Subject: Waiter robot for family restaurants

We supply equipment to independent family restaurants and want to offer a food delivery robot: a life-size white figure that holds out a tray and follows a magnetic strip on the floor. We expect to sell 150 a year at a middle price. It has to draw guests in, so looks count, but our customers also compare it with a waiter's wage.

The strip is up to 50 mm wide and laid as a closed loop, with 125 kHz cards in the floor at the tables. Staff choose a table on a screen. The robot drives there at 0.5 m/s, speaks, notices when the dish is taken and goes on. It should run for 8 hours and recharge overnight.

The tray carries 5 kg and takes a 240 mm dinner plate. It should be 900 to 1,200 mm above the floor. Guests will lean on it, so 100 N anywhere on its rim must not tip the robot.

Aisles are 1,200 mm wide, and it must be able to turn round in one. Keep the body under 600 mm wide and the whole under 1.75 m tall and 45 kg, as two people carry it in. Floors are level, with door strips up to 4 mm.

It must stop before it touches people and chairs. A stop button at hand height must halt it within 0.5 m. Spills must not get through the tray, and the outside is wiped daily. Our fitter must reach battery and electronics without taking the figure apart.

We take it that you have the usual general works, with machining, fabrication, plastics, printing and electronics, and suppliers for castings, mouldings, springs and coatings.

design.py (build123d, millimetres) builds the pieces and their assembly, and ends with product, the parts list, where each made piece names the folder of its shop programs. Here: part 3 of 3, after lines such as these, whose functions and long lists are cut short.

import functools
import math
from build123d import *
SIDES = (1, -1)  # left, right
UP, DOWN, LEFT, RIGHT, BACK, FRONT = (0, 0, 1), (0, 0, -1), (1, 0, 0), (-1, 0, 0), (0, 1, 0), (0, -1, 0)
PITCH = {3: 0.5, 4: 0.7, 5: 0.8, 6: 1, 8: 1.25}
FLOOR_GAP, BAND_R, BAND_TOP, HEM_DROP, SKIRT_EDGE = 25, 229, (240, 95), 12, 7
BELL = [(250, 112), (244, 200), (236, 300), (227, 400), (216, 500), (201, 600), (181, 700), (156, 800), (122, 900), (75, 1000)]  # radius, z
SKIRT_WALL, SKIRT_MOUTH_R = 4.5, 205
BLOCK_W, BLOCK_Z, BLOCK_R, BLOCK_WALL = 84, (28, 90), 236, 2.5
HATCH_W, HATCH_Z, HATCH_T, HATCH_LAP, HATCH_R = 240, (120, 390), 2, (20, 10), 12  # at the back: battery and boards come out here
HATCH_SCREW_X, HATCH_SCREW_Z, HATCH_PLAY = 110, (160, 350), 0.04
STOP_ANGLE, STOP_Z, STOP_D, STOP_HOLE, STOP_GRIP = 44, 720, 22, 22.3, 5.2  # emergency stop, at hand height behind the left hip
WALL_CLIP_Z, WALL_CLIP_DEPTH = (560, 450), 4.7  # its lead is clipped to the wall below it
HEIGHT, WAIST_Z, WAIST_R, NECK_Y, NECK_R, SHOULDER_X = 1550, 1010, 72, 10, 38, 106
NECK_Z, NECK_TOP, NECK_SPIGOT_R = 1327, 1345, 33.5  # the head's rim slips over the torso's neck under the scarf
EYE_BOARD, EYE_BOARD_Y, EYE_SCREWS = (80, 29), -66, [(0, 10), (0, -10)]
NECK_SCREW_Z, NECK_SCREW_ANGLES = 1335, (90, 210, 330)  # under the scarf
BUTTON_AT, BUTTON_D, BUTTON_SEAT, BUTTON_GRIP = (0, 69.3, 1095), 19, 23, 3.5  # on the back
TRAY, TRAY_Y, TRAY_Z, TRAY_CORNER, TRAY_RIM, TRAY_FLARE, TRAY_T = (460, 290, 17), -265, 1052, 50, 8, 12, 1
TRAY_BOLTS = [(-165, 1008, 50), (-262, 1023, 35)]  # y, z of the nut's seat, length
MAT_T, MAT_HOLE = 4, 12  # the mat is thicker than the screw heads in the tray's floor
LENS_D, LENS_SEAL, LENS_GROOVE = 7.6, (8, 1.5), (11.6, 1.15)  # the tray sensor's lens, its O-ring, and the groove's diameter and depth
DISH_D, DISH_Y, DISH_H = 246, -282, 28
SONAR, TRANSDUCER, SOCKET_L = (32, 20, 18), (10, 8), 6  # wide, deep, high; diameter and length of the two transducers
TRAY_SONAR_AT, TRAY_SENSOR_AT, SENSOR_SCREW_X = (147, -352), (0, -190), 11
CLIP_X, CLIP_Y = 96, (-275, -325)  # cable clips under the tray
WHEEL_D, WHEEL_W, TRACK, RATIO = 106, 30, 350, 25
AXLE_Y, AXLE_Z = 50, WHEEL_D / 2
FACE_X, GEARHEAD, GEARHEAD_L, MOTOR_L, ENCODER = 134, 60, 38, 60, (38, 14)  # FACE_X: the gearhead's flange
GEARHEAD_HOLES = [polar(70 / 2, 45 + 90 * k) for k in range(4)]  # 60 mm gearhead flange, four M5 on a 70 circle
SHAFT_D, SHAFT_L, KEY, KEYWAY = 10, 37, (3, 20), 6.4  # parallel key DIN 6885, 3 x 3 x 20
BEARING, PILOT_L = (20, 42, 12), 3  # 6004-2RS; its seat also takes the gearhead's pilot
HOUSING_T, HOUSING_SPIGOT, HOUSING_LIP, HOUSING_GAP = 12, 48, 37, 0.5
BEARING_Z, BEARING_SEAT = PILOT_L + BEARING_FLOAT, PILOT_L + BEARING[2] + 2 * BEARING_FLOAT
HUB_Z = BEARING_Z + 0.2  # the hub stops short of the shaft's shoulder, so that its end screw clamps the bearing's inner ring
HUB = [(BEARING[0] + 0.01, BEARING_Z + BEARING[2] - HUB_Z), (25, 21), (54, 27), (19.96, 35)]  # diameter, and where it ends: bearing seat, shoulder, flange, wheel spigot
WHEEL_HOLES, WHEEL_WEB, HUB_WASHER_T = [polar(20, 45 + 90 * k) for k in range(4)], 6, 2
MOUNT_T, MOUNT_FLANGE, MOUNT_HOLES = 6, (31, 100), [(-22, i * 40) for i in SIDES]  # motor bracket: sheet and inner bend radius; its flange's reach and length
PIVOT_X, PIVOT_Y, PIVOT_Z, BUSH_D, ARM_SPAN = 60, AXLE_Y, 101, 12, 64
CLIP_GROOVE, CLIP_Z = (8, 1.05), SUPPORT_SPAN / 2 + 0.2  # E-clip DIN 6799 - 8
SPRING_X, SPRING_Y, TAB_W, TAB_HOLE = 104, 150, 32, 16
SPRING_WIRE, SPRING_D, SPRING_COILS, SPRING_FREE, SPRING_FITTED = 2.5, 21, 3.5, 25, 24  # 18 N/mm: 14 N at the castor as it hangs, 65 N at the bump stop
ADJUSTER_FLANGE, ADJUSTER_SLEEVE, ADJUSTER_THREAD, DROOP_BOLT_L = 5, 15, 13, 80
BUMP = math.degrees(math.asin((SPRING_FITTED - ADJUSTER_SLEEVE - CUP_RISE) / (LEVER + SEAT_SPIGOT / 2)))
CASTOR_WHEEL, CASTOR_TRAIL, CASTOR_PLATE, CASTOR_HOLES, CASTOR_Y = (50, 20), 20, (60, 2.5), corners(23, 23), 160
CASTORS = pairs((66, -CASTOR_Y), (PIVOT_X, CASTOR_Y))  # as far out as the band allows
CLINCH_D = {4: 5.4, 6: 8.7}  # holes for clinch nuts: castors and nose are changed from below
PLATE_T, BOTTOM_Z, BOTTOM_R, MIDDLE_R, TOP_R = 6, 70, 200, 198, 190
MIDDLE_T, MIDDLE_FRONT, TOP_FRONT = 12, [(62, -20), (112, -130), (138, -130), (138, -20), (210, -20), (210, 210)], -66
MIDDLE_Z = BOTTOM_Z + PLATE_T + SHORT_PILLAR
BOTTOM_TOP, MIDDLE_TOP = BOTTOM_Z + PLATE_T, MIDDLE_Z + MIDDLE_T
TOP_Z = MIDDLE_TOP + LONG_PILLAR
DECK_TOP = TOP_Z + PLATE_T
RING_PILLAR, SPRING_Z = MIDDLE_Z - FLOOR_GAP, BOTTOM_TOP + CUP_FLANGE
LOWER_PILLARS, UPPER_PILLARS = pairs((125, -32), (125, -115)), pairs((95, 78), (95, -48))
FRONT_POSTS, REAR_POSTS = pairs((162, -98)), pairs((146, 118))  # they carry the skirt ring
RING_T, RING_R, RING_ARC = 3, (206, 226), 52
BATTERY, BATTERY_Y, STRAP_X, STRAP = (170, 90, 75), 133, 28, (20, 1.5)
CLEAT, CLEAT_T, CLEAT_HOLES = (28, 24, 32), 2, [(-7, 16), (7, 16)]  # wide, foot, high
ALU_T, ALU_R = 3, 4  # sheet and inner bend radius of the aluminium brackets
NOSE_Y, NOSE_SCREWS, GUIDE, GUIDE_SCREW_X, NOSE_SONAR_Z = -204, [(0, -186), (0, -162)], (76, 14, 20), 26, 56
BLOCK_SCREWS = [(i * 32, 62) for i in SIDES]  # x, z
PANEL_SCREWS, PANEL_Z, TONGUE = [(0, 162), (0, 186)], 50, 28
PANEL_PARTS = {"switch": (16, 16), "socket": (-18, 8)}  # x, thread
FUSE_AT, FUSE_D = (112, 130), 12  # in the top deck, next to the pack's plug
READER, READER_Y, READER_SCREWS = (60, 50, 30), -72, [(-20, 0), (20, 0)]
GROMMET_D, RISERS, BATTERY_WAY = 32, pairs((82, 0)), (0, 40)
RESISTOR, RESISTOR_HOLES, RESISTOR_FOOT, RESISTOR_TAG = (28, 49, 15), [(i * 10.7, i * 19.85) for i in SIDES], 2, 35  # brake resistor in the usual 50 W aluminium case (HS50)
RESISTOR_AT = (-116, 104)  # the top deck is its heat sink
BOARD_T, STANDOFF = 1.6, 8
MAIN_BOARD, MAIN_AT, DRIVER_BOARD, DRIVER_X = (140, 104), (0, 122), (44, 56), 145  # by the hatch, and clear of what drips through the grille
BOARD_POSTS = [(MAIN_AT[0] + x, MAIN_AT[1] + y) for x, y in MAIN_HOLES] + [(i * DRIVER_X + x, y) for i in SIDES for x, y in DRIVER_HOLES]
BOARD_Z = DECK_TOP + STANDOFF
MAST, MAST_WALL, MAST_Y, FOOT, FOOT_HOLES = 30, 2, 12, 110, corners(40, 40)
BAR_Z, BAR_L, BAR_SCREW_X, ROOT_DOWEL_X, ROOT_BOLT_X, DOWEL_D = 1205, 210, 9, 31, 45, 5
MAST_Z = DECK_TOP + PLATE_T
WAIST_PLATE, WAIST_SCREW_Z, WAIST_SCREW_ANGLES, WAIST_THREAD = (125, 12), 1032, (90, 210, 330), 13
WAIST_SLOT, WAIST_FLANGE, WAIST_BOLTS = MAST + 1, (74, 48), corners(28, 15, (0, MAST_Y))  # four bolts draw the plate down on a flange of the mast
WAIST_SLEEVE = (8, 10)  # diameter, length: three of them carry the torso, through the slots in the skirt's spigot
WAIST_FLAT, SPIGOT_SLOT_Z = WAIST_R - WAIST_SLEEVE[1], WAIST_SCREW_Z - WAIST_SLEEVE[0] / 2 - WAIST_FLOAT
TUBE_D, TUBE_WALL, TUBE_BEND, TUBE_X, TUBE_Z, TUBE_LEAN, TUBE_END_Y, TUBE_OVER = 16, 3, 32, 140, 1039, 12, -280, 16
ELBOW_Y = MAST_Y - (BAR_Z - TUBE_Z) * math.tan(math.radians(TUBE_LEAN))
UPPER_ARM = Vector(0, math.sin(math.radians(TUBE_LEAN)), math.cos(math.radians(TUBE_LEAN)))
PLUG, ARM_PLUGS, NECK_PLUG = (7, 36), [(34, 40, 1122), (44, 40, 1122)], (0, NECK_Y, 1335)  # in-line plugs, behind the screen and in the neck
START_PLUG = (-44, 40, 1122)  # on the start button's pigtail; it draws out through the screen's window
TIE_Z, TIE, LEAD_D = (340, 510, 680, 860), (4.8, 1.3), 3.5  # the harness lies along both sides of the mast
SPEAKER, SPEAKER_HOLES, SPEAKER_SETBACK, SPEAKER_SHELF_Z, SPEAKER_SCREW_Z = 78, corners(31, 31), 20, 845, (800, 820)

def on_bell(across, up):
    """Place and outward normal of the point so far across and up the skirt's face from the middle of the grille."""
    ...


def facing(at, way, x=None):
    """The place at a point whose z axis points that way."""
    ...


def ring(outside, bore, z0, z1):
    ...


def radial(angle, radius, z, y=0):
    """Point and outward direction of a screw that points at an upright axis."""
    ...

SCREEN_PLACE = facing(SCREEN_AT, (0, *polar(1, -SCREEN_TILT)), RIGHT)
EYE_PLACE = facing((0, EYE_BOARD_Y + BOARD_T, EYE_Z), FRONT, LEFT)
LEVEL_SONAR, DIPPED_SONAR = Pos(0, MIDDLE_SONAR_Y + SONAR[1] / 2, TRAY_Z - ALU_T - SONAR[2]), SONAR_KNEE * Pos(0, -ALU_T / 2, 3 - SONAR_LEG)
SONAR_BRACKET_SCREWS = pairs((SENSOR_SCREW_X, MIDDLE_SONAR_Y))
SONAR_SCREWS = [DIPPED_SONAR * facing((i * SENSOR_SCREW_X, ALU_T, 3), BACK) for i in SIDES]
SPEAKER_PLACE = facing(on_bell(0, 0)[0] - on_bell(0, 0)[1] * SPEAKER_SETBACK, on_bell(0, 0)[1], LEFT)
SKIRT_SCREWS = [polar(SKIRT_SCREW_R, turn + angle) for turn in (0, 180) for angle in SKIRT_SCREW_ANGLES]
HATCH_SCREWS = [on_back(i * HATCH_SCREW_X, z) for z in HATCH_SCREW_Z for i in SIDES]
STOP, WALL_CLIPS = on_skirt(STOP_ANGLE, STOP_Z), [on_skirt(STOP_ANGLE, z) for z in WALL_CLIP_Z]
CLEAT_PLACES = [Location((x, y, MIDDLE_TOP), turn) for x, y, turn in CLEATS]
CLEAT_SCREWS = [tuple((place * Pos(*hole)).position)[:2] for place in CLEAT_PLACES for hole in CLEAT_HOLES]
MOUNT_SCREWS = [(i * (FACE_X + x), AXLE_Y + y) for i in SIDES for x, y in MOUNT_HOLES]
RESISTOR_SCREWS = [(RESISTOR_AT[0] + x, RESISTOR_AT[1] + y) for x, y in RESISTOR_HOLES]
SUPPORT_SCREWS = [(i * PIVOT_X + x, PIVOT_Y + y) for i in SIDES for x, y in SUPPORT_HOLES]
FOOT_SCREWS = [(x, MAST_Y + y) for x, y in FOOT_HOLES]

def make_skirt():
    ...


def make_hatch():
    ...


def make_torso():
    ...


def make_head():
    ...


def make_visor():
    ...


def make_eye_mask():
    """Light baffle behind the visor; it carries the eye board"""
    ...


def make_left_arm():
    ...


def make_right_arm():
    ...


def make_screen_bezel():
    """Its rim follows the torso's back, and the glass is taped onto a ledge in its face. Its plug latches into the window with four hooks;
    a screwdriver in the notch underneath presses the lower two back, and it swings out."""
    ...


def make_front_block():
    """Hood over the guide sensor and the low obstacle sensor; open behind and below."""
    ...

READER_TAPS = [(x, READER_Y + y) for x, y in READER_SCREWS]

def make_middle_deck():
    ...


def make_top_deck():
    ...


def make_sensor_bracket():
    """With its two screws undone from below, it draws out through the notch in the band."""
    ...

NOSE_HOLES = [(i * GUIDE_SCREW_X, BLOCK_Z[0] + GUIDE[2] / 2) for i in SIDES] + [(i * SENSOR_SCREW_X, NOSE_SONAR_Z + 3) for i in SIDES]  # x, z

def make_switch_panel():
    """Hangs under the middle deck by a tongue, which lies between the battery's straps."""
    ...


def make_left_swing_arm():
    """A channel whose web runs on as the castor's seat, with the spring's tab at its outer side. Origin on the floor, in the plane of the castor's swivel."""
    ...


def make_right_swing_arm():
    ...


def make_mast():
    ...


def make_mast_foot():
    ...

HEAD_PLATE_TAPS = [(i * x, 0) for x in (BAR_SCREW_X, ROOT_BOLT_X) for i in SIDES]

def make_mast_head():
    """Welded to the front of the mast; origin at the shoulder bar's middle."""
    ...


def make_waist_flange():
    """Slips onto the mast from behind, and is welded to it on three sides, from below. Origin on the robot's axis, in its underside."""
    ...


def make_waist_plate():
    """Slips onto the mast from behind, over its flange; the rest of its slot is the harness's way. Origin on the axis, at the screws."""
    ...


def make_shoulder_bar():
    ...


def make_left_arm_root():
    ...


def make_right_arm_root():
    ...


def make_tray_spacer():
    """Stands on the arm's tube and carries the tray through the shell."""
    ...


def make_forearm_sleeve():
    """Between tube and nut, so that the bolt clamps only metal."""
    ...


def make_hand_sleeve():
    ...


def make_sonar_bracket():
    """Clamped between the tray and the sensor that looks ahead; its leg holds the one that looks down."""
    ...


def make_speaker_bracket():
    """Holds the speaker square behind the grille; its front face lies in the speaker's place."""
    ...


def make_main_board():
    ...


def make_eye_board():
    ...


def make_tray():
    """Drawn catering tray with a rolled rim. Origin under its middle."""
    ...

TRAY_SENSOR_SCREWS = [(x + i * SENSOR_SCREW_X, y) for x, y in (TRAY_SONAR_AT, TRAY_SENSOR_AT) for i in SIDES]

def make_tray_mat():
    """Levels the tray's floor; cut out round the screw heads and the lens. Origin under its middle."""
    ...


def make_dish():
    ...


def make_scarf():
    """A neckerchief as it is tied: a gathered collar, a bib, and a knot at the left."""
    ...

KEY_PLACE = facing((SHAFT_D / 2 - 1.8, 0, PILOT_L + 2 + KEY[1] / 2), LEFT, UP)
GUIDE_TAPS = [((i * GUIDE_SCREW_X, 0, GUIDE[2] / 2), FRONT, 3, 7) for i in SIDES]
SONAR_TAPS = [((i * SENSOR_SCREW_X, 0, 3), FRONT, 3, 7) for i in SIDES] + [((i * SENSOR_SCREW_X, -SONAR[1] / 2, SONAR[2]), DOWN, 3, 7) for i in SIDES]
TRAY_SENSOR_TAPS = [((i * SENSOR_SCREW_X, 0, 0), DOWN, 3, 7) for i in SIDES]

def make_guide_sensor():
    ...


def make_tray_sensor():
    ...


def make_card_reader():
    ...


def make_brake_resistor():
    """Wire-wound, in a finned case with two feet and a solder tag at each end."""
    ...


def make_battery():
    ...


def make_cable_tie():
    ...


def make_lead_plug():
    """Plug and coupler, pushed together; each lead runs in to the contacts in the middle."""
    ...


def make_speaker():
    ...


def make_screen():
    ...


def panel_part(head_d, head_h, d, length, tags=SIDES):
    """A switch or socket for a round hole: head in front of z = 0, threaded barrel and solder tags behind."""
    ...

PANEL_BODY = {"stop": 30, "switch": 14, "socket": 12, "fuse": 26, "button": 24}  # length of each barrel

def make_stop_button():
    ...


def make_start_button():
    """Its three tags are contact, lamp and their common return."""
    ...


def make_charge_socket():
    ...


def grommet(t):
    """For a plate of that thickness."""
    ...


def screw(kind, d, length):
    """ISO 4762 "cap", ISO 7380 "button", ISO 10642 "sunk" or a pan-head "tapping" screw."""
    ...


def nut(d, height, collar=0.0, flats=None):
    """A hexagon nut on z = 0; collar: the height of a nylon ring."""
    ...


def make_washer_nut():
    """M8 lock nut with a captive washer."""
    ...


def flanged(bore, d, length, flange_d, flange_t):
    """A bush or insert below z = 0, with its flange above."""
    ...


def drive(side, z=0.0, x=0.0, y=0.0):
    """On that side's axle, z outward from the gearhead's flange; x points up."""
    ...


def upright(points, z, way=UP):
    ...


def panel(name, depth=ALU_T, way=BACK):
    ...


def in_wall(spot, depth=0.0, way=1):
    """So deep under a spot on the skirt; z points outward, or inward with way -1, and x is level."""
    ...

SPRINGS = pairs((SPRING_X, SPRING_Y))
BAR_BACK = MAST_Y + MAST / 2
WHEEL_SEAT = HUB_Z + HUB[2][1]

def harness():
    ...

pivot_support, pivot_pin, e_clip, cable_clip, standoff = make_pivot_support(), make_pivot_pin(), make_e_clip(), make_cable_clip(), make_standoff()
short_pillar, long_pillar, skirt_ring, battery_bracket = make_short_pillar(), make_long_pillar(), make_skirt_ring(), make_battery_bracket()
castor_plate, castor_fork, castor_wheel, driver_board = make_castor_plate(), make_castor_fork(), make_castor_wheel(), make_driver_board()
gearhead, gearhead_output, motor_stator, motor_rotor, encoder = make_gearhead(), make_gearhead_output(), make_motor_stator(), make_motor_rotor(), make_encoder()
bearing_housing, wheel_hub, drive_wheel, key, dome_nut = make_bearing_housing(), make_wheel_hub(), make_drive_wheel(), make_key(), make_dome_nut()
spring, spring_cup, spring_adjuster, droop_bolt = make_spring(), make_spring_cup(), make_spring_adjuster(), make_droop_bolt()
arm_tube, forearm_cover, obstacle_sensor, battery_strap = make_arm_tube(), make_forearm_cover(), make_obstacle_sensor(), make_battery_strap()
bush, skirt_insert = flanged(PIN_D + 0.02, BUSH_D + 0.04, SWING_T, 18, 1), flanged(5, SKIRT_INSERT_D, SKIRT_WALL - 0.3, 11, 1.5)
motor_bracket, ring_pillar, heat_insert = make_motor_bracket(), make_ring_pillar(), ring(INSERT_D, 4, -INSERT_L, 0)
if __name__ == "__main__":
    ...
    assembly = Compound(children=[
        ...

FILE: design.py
        *[Location((i * PIVOT_X, PIVOT_Y, PIVOT_Z)) * pivot_support for i in SIDES],  # Pivot support
        *[place * screw("cap", 4, 16) for place in upright(SUPPORT_SCREWS, MIDDLE_TOP)],  # Support screw
        Location((PIVOT_X, 0, 0)) * make_left_swing_arm(),  # Left swing arm-1
        Location((-PIVOT_X, 0, 0)) * make_right_swing_arm(),  # Right swing arm-1
        *[facing((i * PIVOT_X + j * ARM_SPAN / 2, PIVOT_Y, PIVOT_Z), (j, 0, 0)) * bush for i in SIDES for j in SIDES],  # Pivot bush
        *[facing((i * PIVOT_X, PIVOT_Y, PIVOT_Z), LEFT) * pivot_pin for i in SIDES],  # Pivot pin
        *[facing((i * PIVOT_X + j * (CLIP_Z + 0.02), PIVOT_Y, PIVOT_Z), (j, 0, 0), UP) * e_clip for i in SIDES for j in SIDES],  # Pin clip
        *[Location((i * FACE_X, AXLE_Y, AXLE_Z), 90 - 90 * i) * motor_bracket for i in SIDES],  # Motor bracket
        *[place * screw("cap", 6, 16) for place in upright(MOUNT_SCREWS, MIDDLE_Z - MOUNT_T, DOWN)],  # Motor bracket screw
        *[drive(i) * gearhead for i in SIDES],  # Gearhead
        *[drive(i) * gearhead_output for i in SIDES],  # Gearhead output
        *[drive(i) * motor_stator for i in SIDES],  # Motor stator
        *[drive(i) * motor_rotor for i in SIDES],  # Motor rotor
        *[drive(i) * encoder for i in SIDES],  # Encoder
        *[drive(i) * KEY_PLACE * key for i in SIDES],  # Shaft key
        *[drive(i) * bearing_housing for i in SIDES],  # Bearing housing
        *[drive(i, BEARING_Z) * ring(BEARING[1], 27.1, 0, BEARING[2]) for i in SIDES],  # Bearing outer ring
        *[drive(i, BEARING_Z) * ring(27, BEARING[0], 0, BEARING[2]) for i in SIDES],  # Bearing inner ring
        *[drive(i, MOUNT_T + HOUSING_T, x, y) * screw("cap", 5, 30) for i in SIDES for x, y in GEARHEAD_HOLES],  # Gearhead screw
        *[drive(i, HUB_Z) * wheel_hub for i in SIDES],  # Wheel hub
        *[drive(i, HUB_Z + HUB[-1][1]) * ring(15, 5.3, 0, HUB_WASHER_T) for i in SIDES],  # Hub washer
        *[drive(i, HUB_Z + HUB[-1][1] + HUB_WASHER_T) * screw("cap", 5, 12) for i in SIDES],  # Hub screw
        *[drive(i, WHEEL_SEAT) * drive_wheel for i in SIDES],  # Drive wheel
        *[drive(i, WHEEL_SEAT + WHEEL_WEB, x, y) * screw("cap", 5, 12) for i in SIDES for x, y in WHEEL_HOLES],  # Wheel screw
        *[place * spring_cup for place in upright(SPRINGS, BOTTOM_TOP)],  # Spring cup
        *[place * spring for place in upright(SPRINGS, SPRING_Z)],  # Spring
        *[place * spring_adjuster for place in upright(SPRINGS, SPRING_Z + SPRING_FITTED)],  # Spring adjuster
        *[place * nut(8, 4) for place in upright(SPRINGS, SPRING_Z + SPRING_FITTED + ADJUSTER_FLANGE)],  # Adjuster lock nut
        *[place * droop_bolt for place in upright(SPRINGS, MIDDLE_TOP)],  # Droop bolt

        *[place * nut(8, 6.8) for place in upright(SPRINGS, MIDDLE_Z, DOWN)],  # Droop bolt nut
        *[place * make_washer_nut() for place in upright(SPRINGS, BOTTOM_Z, DOWN)],  # Droop stop nut
        *[place * short_pillar for place in upright(LOWER_PILLARS, BOTTOM_TOP) + upright(FRONT_POSTS, FLOOR_GAP)],  # Short pillar
        *[place * long_pillar for place in upright(UPPER_PILLARS, MIDDLE_TOP)],  # Long pillar
        *[place * ring_pillar for place in upright(REAR_POSTS, FLOOR_GAP)],  # Ring pillar
        *[place * screw("button", 6, 16) for place in upright(LOWER_PILLARS, BOTTOM_Z, DOWN) + upright(UPPER_PILLARS, DECK_TOP)],  # Pillar screw
        *[place * screw("button", 6, 20) for place in upright(LOWER_PILLARS, MIDDLE_TOP) + upright(UPPER_PILLARS, MIDDLE_Z, DOWN) + upright(REAR_POSTS, MIDDLE_TOP)],  # Deck screw
        *[place * screw("button", 6, 16) for place in upright(FRONT_POSTS + REAR_POSTS, FLOOR_GAP - RING_T, DOWN) + upright(FRONT_POSTS, BOTTOM_TOP)],  # Pillar screw
        Location((0, 0, FLOOR_GAP - RING_T)) * skirt_ring,  # Skirt ring-1
        facing((0, 0, FLOOR_GAP), DOWN, RIGHT) * skirt_ring,  # Skirt ring-2
        Location((0, 0, MIDDLE_Z)) * make_middle_deck(),  # Middle deck-1
        Location((0, 0, TOP_Z)) * make_top_deck(),  # Top deck-1
        *[place * grommet(PLATE_T) for place in upright(RISERS, TOP_Z)],  # Grommet
        *[place * grommet(MIDDLE_T) for place in upright(RISERS + [BATTERY_WAY], MIDDLE_Z)],  # Deck grommet
        Location((0, BATTERY_Y, MIDDLE_TOP)) * make_battery(),  # Battery-1
        *[place * battery_bracket for place in CLEAT_PLACES],  # Battery bracket
        *[place * screw("cap", 4, 8) for place in upright(CLEAT_SCREWS, MIDDLE_TOP + CLEAT_T)],  # Battery bracket screw
        *[Location((i * STRAP_X, BATTERY_Y, MIDDLE_TOP)) * battery_strap for i in SIDES],  # Battery strap
        Location() * make_sensor_bracket(),  # Sensor bracket-1
        Location((0, NOSE_Y - ALU_T, BLOCK_Z[0])) * make_guide_sensor(),  # Guide sensor-1
        Location((0, NOSE_Y - ALU_T, NOSE_SONAR_Z)) * obstacle_sensor,  # Obstacle sensor-1
        Location((TRAY_SONAR_AT[0], TRAY_SONAR_AT[1] + SONAR[1] / 2, TRAY_Z - SONAR[2])) * obstacle_sensor,  # Obstacle sensor-2
        LEVEL_SONAR * obstacle_sensor,  # Obstacle sensor-3
        DIPPED_SONAR * obstacle_sensor,  # Obstacle sensor-4
        *[facing((x, NOSE_Y, z), BACK) * screw("button", 3, 8) for x, z in NOSE_HOLES],  # Nose sensor screw
        Location() * make_front_block(),  # Front block-1
        *[facing((x, NOSE_Y, z), BACK) * screw("tapping", 2.9, 9.5) for x, z in BLOCK_SCREWS],  # Front block screw
        *[place * flanged(4, CLINCH_D[4], 0.9, 7.9, 2) for place in upright(NOSE_SCREWS, BOTTOM_TOP + ALU_T)],  # Bracket nut
        *[place * screw("cap", 4, 12) for place in upright(NOSE_SCREWS, BOTTOM_Z, DOWN) + upright(PANEL_SCREWS, MIDDLE_Z - ALU_T, DOWN)],  # Bracket screw
        Location((0, READER_Y, BOTTOM_Z)) * make_card_reader(),  # Card reader-1
        *[place * screw("cap", 4, 35) for place in upright(READER_TAPS, BOTTOM_Z - READER[2], DOWN)],  # Card reader screw
        Location() * make_switch_panel(),  # Switch panel-1
        panel("switch") * panel_part(19, 5, PANEL_PARTS["switch"][1], PANEL_BODY["switch"]),  # Main switch-1
        panel("switch", 0, FRONT) * nut(16, 3, flats=19),  # Main switch nut-1
        panel("socket") * make_charge_socket(),  # Charge socket-1
        panel("socket", 0, FRONT) * nut(8, 2, flats=11),  # Charge socket nut-1
        Location((*FUSE_AT, DECK_TOP)) * panel_part(15, 9, FUSE_D, PANEL_BODY["fuse"]),  # Fuse holder-1
        facing((*FUSE_AT, TOP_Z), DOWN) * nut(FUSE_D, 3, flats=15),  # Fuse holder nut-1
        *[place * standoff for place in upright(BOARD_POSTS, DECK_TOP)],  # Standoff
        Location((*MAIN_AT, BOARD_Z)) * make_main_board(),  # Main board-1
        *[Location((i * DRIVER_X, 0, BOARD_Z)) * driver_board for i in SIDES],  # Driver board
        *[place * screw("cap", 3, 6) for place in upright(BOARD_POSTS, BOARD_Z + BOARD_T)],  # Board screw
        Location((*RESISTOR_AT, DECK_TOP)) * make_brake_resistor(),  # Brake resistor-1
        *[place * screw("cap", 3, 8) for place in upright(RESISTOR_SCREWS, DECK_TOP + RESISTOR_FOOT)],  # Resistor screw
        Location((0, MAST_Y, DECK_TOP)) * make_mast_foot(),  # Mast foot-1
        Location((0, MAST_Y, MAST_Z)) * make_mast(),  # Mast-1
        facing((0, MAST_Y - MAST / 2, BAR_Z), FRONT, LEFT) * make_mast_head(),  # Mast head-1
        Location((0, 0, WAIST_SCREW_Z - WAIST_PLATE[1] / 2 - PLATE_T)) * make_waist_flange(),  # Waist flange-1
        *[place * screw("cap", 8, 25) for place in upright(FOOT_SCREWS, MAST_Z)],  # Foot bolt
        *[place * nut(8, 6.8, 2.4) for place in upright(FOOT_SCREWS, TOP_Z, DOWN)],  # Foot nut
        *[Location((0, MAST_Y, z)) * make_cable_tie() for z in TIE_Z],  # Cable tie
        Location() * make_speaker_bracket(),  # Speaker bracket-1
        *[facing((0, MAST_Y - MAST / 2 - ALU_T, z), FRONT) * screw("tapping", 4.2, 9.5) for z in SPEAKER_SCREW_Z],  # Speaker bracket screw
        SPEAKER_PLACE * make_speaker(),  # Speaker-1
        *[SPEAKER_PLACE * Pos(x, y, 2) * screw("button", 4, 12) for x, y in SPEAKER_HOLES],  # Speaker screw
        *[SPEAKER_PLACE * facing((x, y, -ALU_T), DOWN) * nut(4, 3.2, 1.8) for x, y in SPEAKER_HOLES],  # Speaker nut
        Location((0, 0, WAIST_SCREW_Z)) * make_waist_plate(),  # Waist plate-1
        *[place * screw("cap", 5, 20) for place in upright(WAIST_BOLTS, WAIST_SCREW_Z + WAIST_PLATE[1] / 2)],  # Waist plate bolt
        Location() * make_skirt(),  # Skirt-1
        *[place * skirt_insert for place in upright(SKIRT_SCREWS, FLOOR_GAP + SKIRT_WALL)],  # Skirt insert
        *[place * screw("button", 5, 10) for place in upright(SKIRT_SCREWS, FLOOR_GAP - RING_T, DOWN)],  # Skirt screw
        *[facing(point - normal * 0.2, normal) * heat_insert for point, normal in HATCH_SCREWS],  # Hatch insert
        in_wall(STOP) * make_stop_button(),  # Stop button-1
        in_wall(STOP, STOP_GRIP, -1) * nut(STOP_D, 4, flats=26),  # Stop button nut-1
        Location() * make_hatch(),  # Hatch-1
        *[facing(point + normal * (2 * HATCH_PLAY + HATCH_T), normal) * screw("button", 4, 8) for point, normal in HATCH_SCREWS],  # Hatch screw
        Location() * make_torso(),  # Torso-1
        *[facing(*radial(angle, WAIST_FLAT, WAIST_SCREW_Z)) * ring(WAIST_SLEEVE[0], 5.3, 0, WAIST_SLEEVE[1]) for angle in WAIST_SCREW_ANGLES],  # Waist sleeve
        *[facing(*radial(angle, WAIST_R, WAIST_SCREW_Z)) * screw("button", 5, 20) for angle in WAIST_SCREW_ANGLES],  # Waist screw
        facing(BUTTON_AT, BACK, LEFT) * make_start_button(),  # Start button-1
        facing(Vector(BUTTON_AT) - (0, BUTTON_GRIP, 0), FRONT, LEFT) * nut(BUTTON_D, 3, flats=22),  # Start button nut-1
        SCREEN_PLACE * make_screen_bezel(),  # Screen bezel-1
        SCREEN_PLACE * make_screen(),  # Screen-1
        Location((0, MAST_Y, BAR_Z)) * make_shoulder_bar(),  # Shoulder bar-1
        *[facing((x, BAR_BACK, BAR_Z), BACK) * screw("cap", 6, 40) for x, _ in HEAD_PLATE_TAPS],  # Shoulder bolt
        *[facing((i * ROOT_DOWEL_X, MAST_Y - MAST / 2, BAR_Z), BACK) * ring(DOWEL_D, DOWEL_D - 2, 0, 36) for i in SIDES],  # Shoulder dowel
        facing((BAR_L / 2, MAST_Y, BAR_Z), LEFT, DOWN) * make_left_arm_root(),  # Left arm root-1
        facing((-BAR_L / 2, MAST_Y, BAR_Z), RIGHT, UP) * make_right_arm_root(),  # Right arm root-1
        *[Location((i * TUBE_X, ELBOW_Y, TUBE_Z)) * arm_tube for i in SIDES],  # Arm tube
        *[facing((i * (TUBE_X - TUBE_D / 2), MAST_Y, BAR_Z), (-i, 0, 0)) * screw("cap", 6, 25) for i in SIDES],  # Arm tube screw
        Location() * make_left_arm(),  # Left arm-1
        Location() * make_right_arm(),  # Right arm-1
        *[Location(((i - 1) * TUBE_X, 0, 0)) * forearm_cover for i in SIDES],  # Forearm cover
        *[Location((i * TUBE_X, y, TUBE_Z)) * make_tray_spacer() for y, _, _ in TRAY_BOLTS for i in SIDES],  # Tray spacer
        *[facing((i * TUBE_X, TRAY_BOLTS[0][0], TUBE_Z), DOWN, LEFT) * make_forearm_sleeve() for i in SIDES],  # Forearm sleeve
        *[facing((i * TUBE_X, TRAY_BOLTS[1][0], TUBE_Z), DOWN, LEFT) * make_hand_sleeve() for i in SIDES],  # Hand sleeve
        Location((0, TRAY_Y, TRAY_Z)) * make_tray(),  # Tray-1
        *[Location((i * TUBE_X, TRAY_BOLTS[0][0], TRAY_Z + TRAY_T)) * screw("button", 5, TRAY_BOLTS[0][2]) for i in SIDES],  # Forearm bolt
        *[Location((i * TUBE_X, TRAY_BOLTS[1][0], TRAY_Z + TRAY_T)) * screw("button", 5, TRAY_BOLTS[1][2]) for i in SIDES],  # Hand bolt
        *[facing((i * TUBE_X, y, seat), DOWN) * dome_nut for y, seat, _ in TRAY_BOLTS for i in SIDES],  # Tray nut
        Location((*TRAY_SENSOR_AT, TRAY_Z)) * make_tray_sensor(),  # Tray sensor-1
        *[place * screw("button", 3, 6) for place in upright(TRAY_SENSOR_SCREWS, TRAY_Z + TRAY_T)],  # Tray sensor screw
        Location() * make_sonar_bracket(),  # Sonar bracket-1
        *[place * screw("button", 3, 10) for place in upright(SONAR_BRACKET_SCREWS, TRAY_Z + TRAY_T)],  # Sonar bracket screw
        *[place * screw("button", 3, 8) for place in SONAR_SCREWS],  # Sonar screw
        Location((*TRAY_SENSOR_AT, TRAY_Z - LENS_GROOVE[1] / 2)) * Torus(sum(LENS_SEAL) / 2, LENS_SEAL[1] / 2),  # Lens seal-1
        *[Location((CLIP_X, y, TRAY_Z)) * cable_clip for y in CLIP_Y],  # Cable clip
        *[in_wall(spot, WALL_CLIP_DEPTH) * cable_clip for spot in WALL_CLIPS],  # Cable clip
        *[Location(at) * make_lead_plug() for at in (*ARM_PLUGS, NECK_PLUG, START_PLUG)],  # Lead plug
        Location() * make_head(),  # Head-1
        *[facing(*radial(angle, NECK_SPIGOT_R, NECK_SCREW_Z, NECK_Y)) * heat_insert for angle in NECK_SCREW_ANGLES],  # Neck insert
        *[facing(*radial(angle, NECK_R - 0.3, NECK_SCREW_Z, NECK_Y)) * screw("sunk", 4, 10) for angle in NECK_SCREW_ANGLES],  # Neck screw
        Location() * make_eye_mask(),  # Eye mask-1
        EYE_PLACE * make_eye_board(),  # Eye board-1
        *[EYE_PLACE * facing((x, y, 0), DOWN) * screw("tapping", 2.9, 9.5) for x, y in EYE_SCREWS],  # Eye board screw
        Location() * make_visor(),  # Visor-1
        Location() * make_scarf(),  # Scarf-1
        Location((0, TRAY_Y, TRAY_Z + TRAY_T)) * make_tray_mat(),  # Tray mat-1
        Location((0, DISH_Y, TRAY_Z + TRAY_T + MAT_T)) * make_dish(),  # Dish-1
    ])

    def made(name, material, finish, **more):
        return {name: {"folder": name.lower().replace(" ", "_"), "material": material, "finish": finish, **more}}

    def bought(name, sold_as, **more):
        return {name: {"bought": sold_as, **more}}

    def thread(male, d, pitch, at, way, length):
        return {"male": male, "d": d, "pitch": pitch, "from": list(at), "to": list(Vector(at) + Vector(way) * length)}

    def tapped(taps):
        return [thread(False, d, PITCH[d], at, way, depth) for at, way, d, depth in taps]

    def panel_pair(name, sold_as, finish, grams, d, length, nut_height):
        return {**bought(name, sold_as, finish=finish, material="PA6", grams=grams, threads=[thread(True, d, 1, (0, 0, 0), DOWN, length)]),
                **bought(f"{name} nut", f"panel nut M{d} x 1", finish="zinc steel", material="steel", threads=[thread(False, d, 1, (0, 0, 0), UP, nut_height)])}

    def copies(name, last, first=1):
        return [f"{name}-{k}" for k in range(first, last + 1)]

    def put(names, way=UP, travel=40):
        return {"put": [names] if isinstance(names, str) else names, "from": list(way), "travel": travel}

    def group(name, first, *steps):
        return {"group": name, "steps": [{"put": [first]}, *steps]}

    GEARMOTOR = "DC motor 24 V 25 W, 3000 rpm, with 25:1 planetary gearbox 60 mm and Hall encoder"
    CASTOR = "swivel castor, 50 mm polyurethane wheel, 70 high, 40 kg"
    GEARMOTOR_PARTS = ("Gearhead", "Gearhead output", "Motor stator", "Motor rotor", "Encoder")
    HANDS = [(1, "left", 1), (2, "right", -1)]  # copy number, name, side
    CORNERS = [(k + 1, corner, CASTORS[k]) for k, corner in enumerate(("front left", "front right", "rear left", "rear right"))]

    def drive_steps(k, hand, side):
        out, inward = (side, 0, 0), (-side, 0, 0)
        return [group(f"{hand} hub", f"Bearing housing-{k}", put([f"Bearing outer ring-{k}", f"Bearing inner ring-{k}"], inward), put(f"Wheel hub-{k}", out)),
                {"group": f"{hand} gearmotor", "steps": [{"put": [f"{name}-{k}" for name in GEARMOTOR_PARTS]}, put(f"Shaft key-{k}", UP, 10)]},
                group(f"{hand} drive", f"Motor bracket-{k}", put(f"@{hand} hub", out), put(f"@{hand} gearmotor", inward, 60), put(copies("Gearhead screw", 4 * k, 4 * k - 3), out),
                      put(f"Hub washer-{k}", out), put(f"Hub screw-{k}", out), put(f"Drive wheel-{k}", out), put(copies("Wheel screw", 4 * k, 4 * k - 3), out)),
                put(f"@{hand} drive", DOWN, 130), put(copies("Motor bracket screw", 2 * k, 2 * k - 1), DOWN, 130)]

    def castor_steps(k):
        return [put(copies("Castor nut", 4 * k, 4 * k - 3)), put([f"Castor plate-{k}", f"Castor fork-{k}", f"Castor wheel-{k}"], DOWN),
                put(copies("Castor screw", 4 * k, 4 * k - 3), DOWN, 80)]

    def suspension_steps(k, hand, side):
        return [group(f"{hand} rear castor", f"{hand.title()} swing arm-1", put(f"Pivot bush-{2 * k - 1}", LEFT, 10), put(f"Pivot bush-{2 * k}", RIGHT, 10),
                      *castor_steps(k + 2), put(f"Spring cup-{k}"), put(f"Spring-{k}")),
                put(f"@{hand} rear castor", DOWN, 120), put(f"Pivot pin-{k}", (side, 0, 0), 100), put(copies("Pin clip", 2 * k, 2 * k - 1), DOWN, 25), put(f"Droop stop nut-{k}", DOWN)]

    def arm_steps(k, hand, side):
        inward = (-side, 0, 0)
        return [group(f"{hand} arm", f"{hand.title()} arm-1", put(f"{hand.title()} arm root-1", inward, 70), put(f"Arm tube-{k}", -UPPER_ARM, 260),
                      put(f"Arm tube screw-{k}", inward, 150), put([f"Tray spacer-{k}", f"Tray spacer-{k + 2}"])),
                put(f"@{hand} arm", (side, 0, 0), 110), put(f"Shoulder dowel-{k}", BACK, 90), put(f"Shoulder bolt-{k + 2}", BACK, 100)]

    def radial_steps(name, angles, travel=30):
        return [put(f"{name}-{k + 1}", radial(angle, 1, 0)[1], travel) for k, angle in enumerate(angles)]

    def hatch_steps(name):
        return [put(f"{name}-{k + 1}", normal, 20) for k, (_, normal) in enumerate(HATCH_SCREWS)]

    product = {
        "name": "Restaurant waiter robot",
        "yearly": 150,
        "pieces": {
            **made("Skirt", "PA6", "white paint"),
            **made("Hatch", "ABS", "white paint"),
            **made("Torso", "PA6", "white paint"),
            **made("Head", "PA6", "white paint"),
            **made("Left arm", "PA6", "white paint"),
            **made("Right arm", "PA6", "white paint"),
            **made("Forearm cover", "PA12", "white paint"),
            **made("Visor", "acrylic", "#301820 clear"),
            **made("Eye mask", "PA12", "black plastic"),
            **made("Screen bezel", "PA12", "black plastic"),
            **made("Front block", "PA12", "black plastic"),
            **made("Bottom plate", "aluminium 6061-T6", "aluminium"),
            **made("Middle deck", "mild steel S235", "dark grey paint"),  # steel keeps the weight low
            **made("Top deck", "aluminium 6061-T6", "aluminium"),
            **made("Short pillar", "free-cutting steel 11SMnPb30", "zinc steel"),
            **made("Long pillar", "free-cutting steel 11SMnPb30", "zinc steel"),
            **made("Ring pillar", "free-cutting steel 11SMnPb30", "zinc steel"),
            **made("Skirt ring", "mild steel S235", "black paint"),
            **made("Battery bracket", "mild steel S235", "zinc steel"),
            **made("Sensor bracket", "aluminium 5052-H32", "aluminium"),
            **made("Switch panel", "aluminium 5052-H32", "black paint"),
            **made("Speaker bracket", "aluminium 5052-H32", "aluminium"),
            **made("Sonar bracket", "aluminium 5052-H32", "aluminium"),
            **made("Motor bracket", "mild steel S235", "zinc steel"),
            **made("Pivot support", "mild steel S235", "zinc steel"),
            **made("Left swing arm", "mild steel S235", "zinc steel"),
            **made("Right swing arm", "mild steel S235", "zinc steel"),
            **made("Pivot pin", "stainless steel 303", "stainless steel"),
            **made("Spring", "spring steel", "zinc steel"),
            **made("Spring cup", "acetal (POM)", "black plastic"),
            **made("Spring adjuster", "free-cutting steel 11SMnPb30", "zinc steel"),
            **made("Bearing housing", "aluminium 6061-T6", "aluminium"),
            **made("Wheel hub", "steel C45", "blackened steel"),
            **made("Mast", "mild steel S235", "dark grey paint"),
            **made("Mast foot", "mild steel S235", "dark grey paint"),
            **made("Mast head", "mild steel S235", "dark grey paint"),
            **made("Waist flange", "mild steel S235", "dark grey paint"),
            **made("Waist plate", "aluminium 6061-T6", "aluminium"),
            **made("Shoulder bar", "aluminium 6061-T6", "aluminium"),
            **made("Left arm root", "free-cutting steel 11SMnPb30", "zinc steel"),
            **made("Right arm root", "free-cutting steel 11SMnPb30", "zinc steel"),
            **made("Arm tube", "mild steel S235", "zinc steel"),
            **made("Tray spacer", "aluminium 6061-T6", "aluminium"),
            **made("Forearm sleeve", "aluminium 6061-T6", "aluminium"),
            **made("Hand sleeve", "aluminium 6061-T6", "aluminium"),
            **made("Main board", "FR4", "green plastic"),
            **made("Driver board", "FR4", "green plastic"),
            **made("Eye board", "FR4", "black plastic"),
            **bought("Gearhead", GEARMOTOR, finish="aluminium", material="aluminium", grams=290, threads=tapped([((x, y, 0), DOWN, 5, 15) for x, y in GEARHEAD_HOLES])),
            **bought("Gearhead output", GEARMOTOR, finish="steel", material="steel", grams=240, threads=tapped([((0, 0, SHAFT_L), DOWN, 5, 12)])),
            **bought("Motor stator", GEARMOTOR, finish="black paint", material="steel", grams=480),
            **bought("Motor rotor", GEARMOTOR, finish="copper", material="steel", grams=260),
            **bought("Encoder", GEARMOTOR, finish="black plastic", material="PA6", grams=25),
            **bought("Shaft key", "parallel key DIN 6885 A 3 x 3 x 20", finish="steel", material="steel"),
            **bought("Bearing outer ring", "BEARING 6004"),
            **bought("Bearing inner ring", "BEARING 6004"),
            **bought("Drive wheel", "drive wheel 106 x 30, rubber tread on aluminium centre", finish="dark grey rubber", material="aluminium", grams=260),
            **bought("Castor plate", CASTOR, finish="zinc steel", material="steel", grams=110),
            **bought("Castor fork", CASTOR, finish="zinc steel", material="steel", grams=100),
            **bought("Castor wheel", CASTOR, finish="#b0402a plastic", material="PA6", grams=50),
            **bought("Pivot bush", "flanged PTFE-lined steel bush 10 x 12 x 7", finish="bronze", material="steel"),
            **bought("Battery", "LiFePO4 battery pack 24 V 10 Ah, 15 A, with protection board, thermistor, and a charge port with fuse and diode",
                     finish="#2456a8 plastic", material="ABS", grams=2600),
            **bought("Battery strap", "hook-and-loop strap 20 x 400", finish="black fabric", material="fabric", grams=8),
            **bought("Cable tie", "cable tie 4.8 x 200", finish="black plastic", material="PA6", flexible=True),
            **bought("Cable clip", "self-adhesive cable clip for 4 mm", finish="white plastic", material="PA6"),
            **bought("Guide sensor", "magnetic strip guide sensor 24 V, outputs 0 to 5 V", finish="black plastic", material="ABS", grams=70, threads=tapped(GUIDE_TAPS)),
            **bought("Obstacle sensor", "ultrasonic distance sensor 0.1 to 3 m, 60 degree beam, 5 V, addressable on a one-wire bus", finish="black plastic", material="ABS", grams=15, threads=tapped(SONAR_TAPS)),
            **bought("Tray sensor", "reflective photo sensor 5 V", finish="black plastic", material="ABS", grams=8, threads=tapped(TRAY_SENSOR_TAPS)),
            **bought("Card reader", "RFID floor card reader 125 kHz, 5 V", finish="dark grey plastic", material="ABS", grams=90),
            **bought("Brake resistor", "wire-wound resistor 2.7 ohm 50 W in an aluminium case", finish="#b89a3c paint", material="aluminium", grams=32),
            **bought("Speaker", "speaker 78 mm, 4 ohm 3 W", finish="black paint", material="steel", grams=190),
            **bought("Screen", "serial touch screen 4.3 inch, 5 V 1.5 W", finish="#2a2ad0 plastic", material="glass", grams=110),
            **panel_pair("Stop button", "emergency stop button 22 mm, latching, normally closed, 24 V 5 A", "red plastic", 40, STOP_D, PANEL_BODY["stop"], 4),
            **panel_pair("Main switch", "latching push switch 16 mm, 24 V 10 A", "black plastic", 15, PANEL_PARTS["switch"][1], PANEL_BODY["switch"], 3),
            **panel_pair("Charge socket", "charge socket 5.5 x 2.1, 30 V 3 A", "chrome", 5, PANEL_PARTS["socket"][1], PANEL_BODY["socket"], 2),
            **panel_pair("Fuse holder", "panel fuse holder 5 x 20 with 8 A fuse", "black plastic", 10, FUSE_D, PANEL_BODY["fuse"], 3),
            **panel_pair("Start button", "push button 19 mm with blue ring lamp, 5 V, and a 3-core pigtail", "#2030e0 plastic", 25, BUTTON_D, PANEL_BODY["button"], 3),
            **bought("Lead plug", "keyed in-line plug and coupler, 7 mm, 3 poles, 2 A", finish="black plastic", material="PA6", grams=4),
            **bought("Waist sleeve", "spacer sleeve 8 x 5.3 x 10", finish="stainless steel", material="stainless steel 304"),
            **bought("Lens seal", "ORING 8x1.5", material="silicone"),
            **bought("Tray", "stainless catering tray 460 x 290", finish="stainless steel", material="stainless steel 304", grams=1100),
            **bought("Tray mat", "food-grade silicone mat 415 x 245 x 4, cut to pattern", finish="dark grey rubber", material="silicone", grams=460),
            **bought("Dish", "melamine dinner plate 246", finish="white plastic", material="melamine", grams=310, prop=True),
            **bought("Scarf", "polyester neckerchief 500 x 500, folded to a band", finish="#46246e fabric", material="fabric", grams=25),
            **bought("Grommet", "rubber grommet for a 32 hole", finish="black rubber", material="rubber"),
            **bought("Deck grommet", "rubber grommet for a 32 hole in 12 plate", finish="black rubber", material="rubber"),
            **bought("Standoff", "hexagon spacer M3 x 8, male and female", finish="brass", material="brass",
                     threads=[thread(True, 3, PITCH[3], (0, 0, 0), DOWN, 5), thread(False, 3, PITCH[3], (0, 0, STANDOFF), DOWN, 6)]),
            **bought("Skirt insert", "flanged knurled press-in insert M5", finish="brass", material="brass", threads=tapped([((0, 0, 1.5), DOWN, 5, SKIRT_WALL + 1.2)])),
            **bought("Shoulder dowel", "slotted spring pin ISO 8752 5 x 36", finish="blackened steel", material="steel"),
            **bought("Hub washer", "thick washer DIN 7349 M5, 15 x 2", finish="zinc steel", material="steel"),
            **bought("Droop stop nut", "combi lock nut M8 with captive washer 24 x 2", finish="zinc steel", material="steel", threads=tapped([((0, 0, 2), UP, 8, 9.2)])),
            # Machine screws without a lock nut go in with medium threadlocker; those in plastics' inserts have a nylon patch instead.
            **{name: {"bought": size} for size, names in {
                "ISO7380 M6x16": ["Castor screw", "Pillar screw"], "CLINCH M6": ["Castor nut"], "ISO4762 M4x16": ["Support screw"], "DIN6799 8": ["Pin clip"],
                "ISO4762 M5x30": ["Gearhead screw"], "ISO4762 M5x12": ["Hub screw", "Wheel screw"], "ISO4035 M8": ["Adjuster lock nut"],
                "ISO7380 M6x20": ["Deck screw"], "ISO4762 M4x12": ["Bracket screw"], "CLINCH M4": ["Bracket nut"], "ISO4762 M6x16": ["Motor bracket screw"],
                "ISO4017 M8x80": ["Droop bolt"], "ISO4032 M8": ["Droop bolt nut"], "ISO7040 M8": ["Foot nut"], "ISO4762 M3x8": ["Resistor screw"],
                "ISO4762 M4x8": ["Battery bracket screw"], "ISO7380 M3x8": ["Nose sensor screw", "Sonar screw"], "ISO4762 M4x35": ["Card reader screw"],
                "TAPPING 2.9x9.5": ["Front block screw", "Eye board screw"], "ISO4762 M3x6": ["Board screw"], "ISO4762 M8x25": ["Foot bolt"],
                "TAPPING 4.2x9.5": ["Speaker bracket screw"], "ISO7380 M4x12": ["Speaker screw"], "ISO10511 M4": ["Speaker nut"],
                "ISO4762 M5x20": ["Waist plate bolt"], "ISO7380 M5x10": ["Skirt screw"], "ISO4762 M6x40": ["Shoulder bolt"],
                "ISO4762 M6x25": ["Arm tube screw"], "INSERT M4x4": ["Neck insert", "Hatch insert"], "ISO10642 M4x10": ["Neck screw"]}.items() for name in names},
            **{name: {"bought": size, "finish": "stainless steel"} for name, size in {  # in sight, and wiped down daily
                "Waist screw": "ISO7380 M5x20", "Hatch screw": "ISO7380 M4x8", "Tray nut": "DIN1587 M5"}.items()},
            **{name: {"bought": f"button head sealing screw M{d} x {length}, silicone ring under the head", "finish": "stainless steel", "material": "stainless steel 304",
                      "threads": [thread(True, d, PITCH[d], (0, 0, 0), DOWN, length)]}  # they keep the tray's floor tight
               for name, d, length in (("Forearm bolt", 5, TRAY_BOLTS[0][2]), ("Hand bolt", 5, TRAY_BOLTS[1][2]), ("Tray sensor screw", 3, 6), ("Sonar bracket screw", 3, 10))},
        },
        "bodies": {
            "chassis": ["Bottom plate-1"],
            **{f"{hand} swing arm": [f"{hand.title()} swing arm-1", *copies("Pivot bush", 2 * k, 2 * k - 1), f"Spring cup-{k}", f"Castor plate-{k + 2}",
                                     *copies("Castor screw", 4 * k + 8, 4 * k + 5), *copies("Castor nut", 4 * k + 8, 4 * k + 5)] for k, hand, _ in HANDS},
            **{f"{hand} wheel": [*(f"{name}-{k}" for name in ("Drive wheel", "Wheel hub", "Gearhead output", "Shaft key", "Bearing inner ring", "Hub washer", "Hub screw")),
                                 *copies("Wheel screw", 4 * k, 4 * k - 3)] for k, hand, _ in HANDS},
            **{f"{hand} rotor": [f"Motor rotor-{k}"] for k, hand, _ in HANDS},
            **{f"{corner} castor fork": [f"Castor fork-{k}"] for k, corner, _ in CORNERS},
            **{f"{corner} castor wheel": [f"Castor wheel-{k}"] for k, corner, _ in CORNERS},
        },
        "joins": [
            ["Mast-1", "Mast foot-1", "weld"], ["Mast head-1", "Mast-1", "weld"], ["Waist flange-1", "Mast-1", "weld"],  # MIG fillets
            *[[f"Pivot bush-{2 * k - j}", f"{hand.title()} swing arm-1", "press"] for k, hand, _ in HANDS for j in (0, 1)],
            *[[f"Bearing inner ring-{k}", f"Wheel hub-{k}", "press"] for k, _, _ in HANDS],
            *[[f"Spring cup-{k}", f"{hand.title()} swing arm-1", "rests"] for k, hand, _ in HANDS],
            *[[name, "Bottom plate-1", "press"] for name in copies("Castor nut", 8)],
            *[[name, f"{hand.title()} swing arm-1", "press"] for k, hand, _ in HANDS for name in copies("Castor nut", 4 * k + 8, 4 * k + 5)],
            *[[name, "Sensor bracket-1", "press"] for name in copies("Bracket nut", 2)],
            *[[name, "Skirt-1", "press"] for name in copies("Skirt insert", 6)],
            *[[name, "Skirt-1", "press"] for name in copies("Hatch insert", 4)],  # knurled, and melted in
            *[[name, "Torso-1", "press"] for name in copies("Neck insert", 3)],  # knurled, and melted in
            *[[name, "Shoulder bar-1", "press"] for name in copies("Shoulder dowel", 2)],
            *[[name, "Battery-1", "tie"] for name in copies("Battery strap", 2)],
            *[[name, "Mast-1", "tie"] for name in copies("Cable tie", len(TIE_Z))],
            ["Eye mask-1", "Head-1", "glue"], ["Visor-1", "Head-1", "glue"], ["Visor-1", "Eye mask-1", "glue"], ["Screen-1", "Screen bezel-1", "glue"], ["Screen bezel-1", "Torso-1", "snap"],
            *[[name, "Tray-1", "glue"] for name in copies("Cable clip", 2)], *[[name, "Skirt-1", "glue"] for name in copies("Cable clip", 4, 3)],
            ["Scarf-1", "Torso-1", "tie"], ["Tray mat-1", "Tray-1", "rests"], ["Dish-1", "Tray mat-1", "rests"],
        ],
        "joints": [
            *[{"name": f"{hand} suspension", "type": "hinge", "on": "chassis", "moves": f"{hand} swing arm", "at": [side * PIVOT_X, PIVOT_Y, PIVOT_Z], "axis": LEFT,
               "range": [0, BUMP]} for _, hand, side in HANDS],
            *[{"name": f"{hand} wheel", "type": "hinge", "on": "chassis", "moves": f"{hand} wheel", "at": [side * TRACK / 2, AXLE_Y, AXLE_Z], "axis": LEFT} for _, hand, side in HANDS],
            *[{"name": f"{hand} rotor", "type": "hinge", "on": "chassis", "moves": f"{hand} rotor", "at": [side * (FACE_X - GEARHEAD_L), AXLE_Y, AXLE_Z], "axis": LEFT} for _, hand, side in HANDS],
            *[{"name": f"{corner} swivel", "type": "hinge", "on": carrier, "moves": f"{corner} castor fork", "at": [x, y, BOTTOM_Z - 8], "axis": UP}
              for (_, corner, (x, y)), carrier in zip(CORNERS, ("chassis", "chassis", "left swing arm", "right swing arm"))],
            *[{"name": f"{corner} castor", "type": "hinge", "on": f"{corner} castor fork", "moves": f"{corner} castor wheel", "at": [x, y + CASTOR_TRAIL, CASTOR_WHEEL[0] / 2], "axis": LEFT}
              for _, corner, (x, y) in CORNERS],
        ],

        "stops": [stop for k, hand, _ in HANDS for stop in (
            {"joint": f"{hand} suspension", "at": BUMP, "between": [f"Spring cup-{k}", f"Spring adjuster-{k}"]},
            {"joint": f"{hand} suspension", "at": 0, "between": [f"{hand.title()} swing arm-1", f"Droop stop nut-{k}"]})],
        "springs": [{"copy": f"Spring-{k}", "from": [f"{hand} swing arm", [side * SPRING_X, SPRING_Y, SPRING_Z]], "to": ["chassis", [side * SPRING_X, SPRING_Y, SPRING_Z + SPRING_FITTED]]} for k, hand, side in HANDS],
        "couples": [{"follows": f"{hand} rotor", "drive": f"{hand} wheel", "ratio": RATIO, "between": [f"Motor rotor-{k}", f"Gearhead output-{k}"], "unit": True} for k, hand, _ in HANDS],
        # 25 W through a gearbox of 93% gives 1.84 N m at 120 rpm, on 1.45 A; the driver's limit of 2.9 A doubles it. 720 degrees a second is 0.67 m/s.
        # The pair pulls 69 N; laden, reaching that speed in 3 s takes 22 N. Among guests it runs at 0.5 m/s.
        "drives": [{"joint": f"{hand} wheel", "by": [f"Motor stator-{k}", f"Motor rotor-{k}"], "rated": 1.84, "peak": 3.6, "speed": 720, "brake": False} for k, hand, _ in HANDS],
        "rolls": {"along": FRONT, "wheels": [*([f"{hand} wheel", f"Drive wheel-{k}"] for k, hand, _ in HANDS), *([f"{corner} castor", f"Castor wheel-{k}"] for k, corner, _ in CORNERS)]},
        "tools": [{"on": "Tray-1", "at": [0, TRAY_Y, TRAY_Z + TRAY_T], "payload_kg": 5}],
        "carries": [{"on": ["Tray-1"], "newtons": 50}],
        # Rails
        #   24 V, 7 A at most: battery > 8 A fuse beside its plug > main switch > main board
        #   24 V behind a 1.1 A resettable fuse: converter, guide sensor, eyes, stop button and the relays' coils
        #   24 V for the drives, 2 x 2.9 A at most: through two monitored relays in series, with precharge, whose coils are fed through the stop button;
        #     when they drop they cut both drives and put the brake resistor across them, which stops the robot from 0.5 m/s in 0.3 m;
        #     pushed dead at 0.67 m/s, the motors put 25 W into it, half of its rating
        #   5 V behind a 1.5 A resettable fuse: step-down converter on the main board, for controller, screen, voice module, encoders and sensors
        #   3.3 V, 20 mA: regulator on the main board, for the 2.4 GHz radio
        #   charging, 29 V 2 A: socket > the pack's charge port, whose diode keeps the socket dead; a sense lead to the main board bars travel meanwhile
        # Drivers and inputs; on the boards each lead ends in a keyed plug, JST VH for power, Molex Micro-Fit 3.0 for the motors and JST XH for signals
        #   each motor: DRV8871 bridge on its driver board, 2 cores, with slack to lower the drive; the bridge also brakes it
        #   brake resistor: 2 silicone wires to the relay's rest contact
        #   each encoder: 4 cores to the driver board, and on in the 6-core control lead to the controller, which cuts the drives when a wheel is held back
        #   stop button: 2 cores along the skirt's wall to the relays' coils, plugged in through the hatch; the controller reads it too
        #   guide sensor 4 cores, low obstacle sensor 3, card reader 3: up through the risers to the controller
        #   speaker 2 cores from the voice module, screen 4: up the mast
        #   start button, 3 cores: up the mast to the plug of its pigtail, behind the screen
        #   eyes, 2 cores from a transistor: up the mast to a plug in the neck
        #   tray sensor 3 cores, and 3 for the bus of the tray's obstacle sensors, which are fired in turn: up the mast to plugs behind the screen, and down the left arm
        "cables": harness(),
        "order": [
            {"put": ["Bottom plate-1"]}, *castor_steps(1), *castor_steps(2), put("Card reader-1", DOWN), put(copies("Card reader screw", 2), DOWN, 50),
            put(copies("Short pillar", 4)), put(copies("Pillar screw", 4), DOWN), put(copies("Short pillar", 6, 5), DOWN), put(copies("Pillar screw", 14, 13)),
            group("nose", "Sensor bracket-1", put(copies("Bracket nut", 2)), put(["Guide sensor-1", "Obstacle sensor-1"], FRONT), put(copies("Nose sensor screw", 4), BACK),
                  put("Front block-1", FRONT), put(copies("Front block screw", 2), BACK)),
            put("@nose", FRONT, 70), put(copies("Bracket screw", 2), DOWN, 80),
            group("middle deck", "Middle deck-1", put(copies("Deck grommet", 3)), put(copies("Droop bolt", 2), UP, 130),
                  put(copies("Droop bolt nut", 2), DOWN, 120), put(copies("Adjuster lock nut", 2), DOWN, 120), put(copies("Spring adjuster", 2), DOWN, 120),
                  put(copies("Pivot support", 2), DOWN), put(copies("Support screw", 8)), put(copies("Ring pillar", 2), DOWN), put(copies("Deck screw", 10, 9)),
                  put(copies("Long pillar", 4)), put(copies("Deck screw", 8, 5), DOWN)),
            put("@middle deck", UP, 130), put(copies("Deck screw", 4)),
            *[step for hand in HANDS for step in suspension_steps(*hand)], *[step for hand in HANDS for step in drive_steps(*hand)],
            group("panel", "Switch panel-1", put(["Main switch-1", "Charge socket-1"], BACK, 50), put(["Main switch nut-1", "Charge socket nut-1"], FRONT, 60)),
            put("@panel", DOWN, 130), put(copies("Bracket screw", 4, 3), DOWN, 130),
            put(copies("Battery bracket", 4)), put(copies("Battery bracket screw", 8)),
            group("mast", "Mast-1", put("Mast foot-1", DOWN), put("Mast head-1", FRONT), put("Waist flange-1", BACK, 60)),
            group("top deck", "Top deck-1", put(copies("Grommet", 2)), put("Fuse holder-1"), put("Fuse holder nut-1", DOWN), put("Brake resistor-1"), put(copies("Resistor screw", 2)),
                  put("@mast"), put(copies("Foot bolt", 4)), put(copies("Foot nut", 4), DOWN)),
            put("@top deck"), put(copies("Pillar screw", 8, 5)), put(copies("Standoff", 12)), put(["Main board-1", *copies("Driver board", 2)]), put(copies("Board screw", 12)),
            group("speaker", "Speaker bracket-1", put("Speaker-1", on_bell(0, 0)[1], 50), put(copies("Speaker screw", 4), on_bell(0, 0)[1]), put(copies("Speaker nut", 4), -on_bell(0, 0)[1], 20)),
            put("@speaker", FRONT), put(copies("Speaker bracket screw", 2), FRONT),
            put("Waist plate-1", BACK, 100), put(copies("Waist plate bolt", 4)), {"put": copies("Cable tie", len(TIE_Z)), "in_place": "tied"},
            put(copies("Skirt ring", 2), DOWN), put(copies("Pillar screw", 12, 9), DOWN),
            group("skirt", "Skirt-1", *({"put": [f"Skirt insert-{k + 1}"], "path": [[0, 0, 15], [-x / 5, -y / 5, 0], [0, 0, -60]]} for k, (x, y) in enumerate(SKIRT_SCREWS)),
                  *hatch_steps("Hatch insert"), put("Stop button-1", STOP[1], 50), put("Stop button nut-1", -STOP[1], 50),
                  *({"put": [f"Cable clip-{k + 3}"], "path": [list(normal * -70), [0, 0, -point.Z - 20]]} for k, (point, normal) in enumerate(WALL_CLIPS))),
            put("@skirt", UP, 1250), put(copies("Skirt screw", 6), DOWN),
            group("torso", "Torso-1", put("Start button-1", BACK), {"put": ["Start button nut-1"], "path": [[0, -45, 0], [0, 0, -120]]}, *radial_steps("Neck insert", NECK_SCREW_ANGLES)),
            put("@torso", UP, 240), *radial_steps("Waist sleeve", WAIST_SCREW_ANGLES), *radial_steps("Waist screw", WAIST_SCREW_ANGLES),
            put("Shoulder bar-1", LEFT, 230), put(copies("Shoulder bolt", 2), BACK, 100), *[step for hand in HANDS for step in arm_steps(*hand)],
            {"put": [*copies("Lead plug", 2), "Lead plug-4"], "path": [[0, 0, 40], [0, 70, 0]]}, put("Lead plug-3"),
            group("screen", "Screen bezel-1", put("Screen-1", Plane(SCREEN_PLACE).z_dir)), put("@screen", BACK),
            group("eyes", "Eye mask-1", put("Eye board-1", BACK), put(copies("Eye board screw", 2), BACK)),
            group("head", "Head-1", put("@eyes", FRONT, 70), put("Visor-1", FRONT, 70)),
            put("@head"), *radial_steps("Neck screw", NECK_SCREW_ANGLES), {"put": ["Scarf-1"], "in_place": "tied"},
            group("dipped sensor", "Sonar bracket-1", put("Obstacle sensor-4", -Plane(DIPPED_SONAR).y_dir), put(copies("Sonar screw", 2), Plane(DIPPED_SONAR).y_dir)),
            group("tray", "Tray-1", put("Lens seal-1", DOWN), put(["Tray sensor-1", "Obstacle sensor-2", *copies("Cable clip", 2)], DOWN), put(copies("Tray sensor screw", 4)),
                  put("@dipped sensor", DOWN), put("Obstacle sensor-3", DOWN), put(copies("Sonar bracket screw", 2))),
            put("@tray"), put([*copies("Forearm bolt", 2), *copies("Hand bolt", 2)], UP, 70), put(copies("Forearm cover", 2), DOWN, 50),
            put([*copies("Forearm sleeve", 2), *copies("Hand sleeve", 2)], DOWN), put(copies("Tray nut", 4), DOWN),
            put("Battery-1", BACK, 180), {"put": copies("Battery strap", 2), "in_place": "tied"},
            put("Hatch-1", BACK, 60), *hatch_steps("Hatch screw"), put("Tray mat-1"), put("Dish-1"),
        ],
        "show": [
            {"light": True, "seconds": 0.5},
            {"move": {"roll": 400}, "seconds": 1.2},
            {"move": {"roll": 450, "left suspension": 2, "right suspension": 2, **{f"{corner} swivel": 20 for _, corner, _ in CORNERS}}, "seconds": 0.2},
            {"move": {"roll": 500, "left suspension": 0, "right suspension": 0, **{f"{corner} swivel": 0 for _, corner, _ in CORNERS}}, "seconds": 0.2},
            {"move": {"roll": 700}, "seconds": 0.8},
            {"light": True, "seconds": 1.0},
            {"move": {"roll": 1400}, "seconds": 2.1},
        ],
        "spec": {"size": [2 * BELL[0][0], None, HEIGHT], "grams": 32000, "volts": 24, "watts": 30, "run_hours": 8,
                 "loads": [{"on": "Tray-1", "newtons": 100, "way": DOWN, "at": [0, TRAY_Y - TRAY[1] / 2, TRAY_Z + TRAY[2]]},  # a guest's hand on the rim
                           {"on": "Drive wheel-1", "newtons": 400, "way": UP},  # all the weight on one wheel
                           {"on": "Castor wheel-3", "newtons": 400, "way": UP}]},  # or on one rear castor
    }
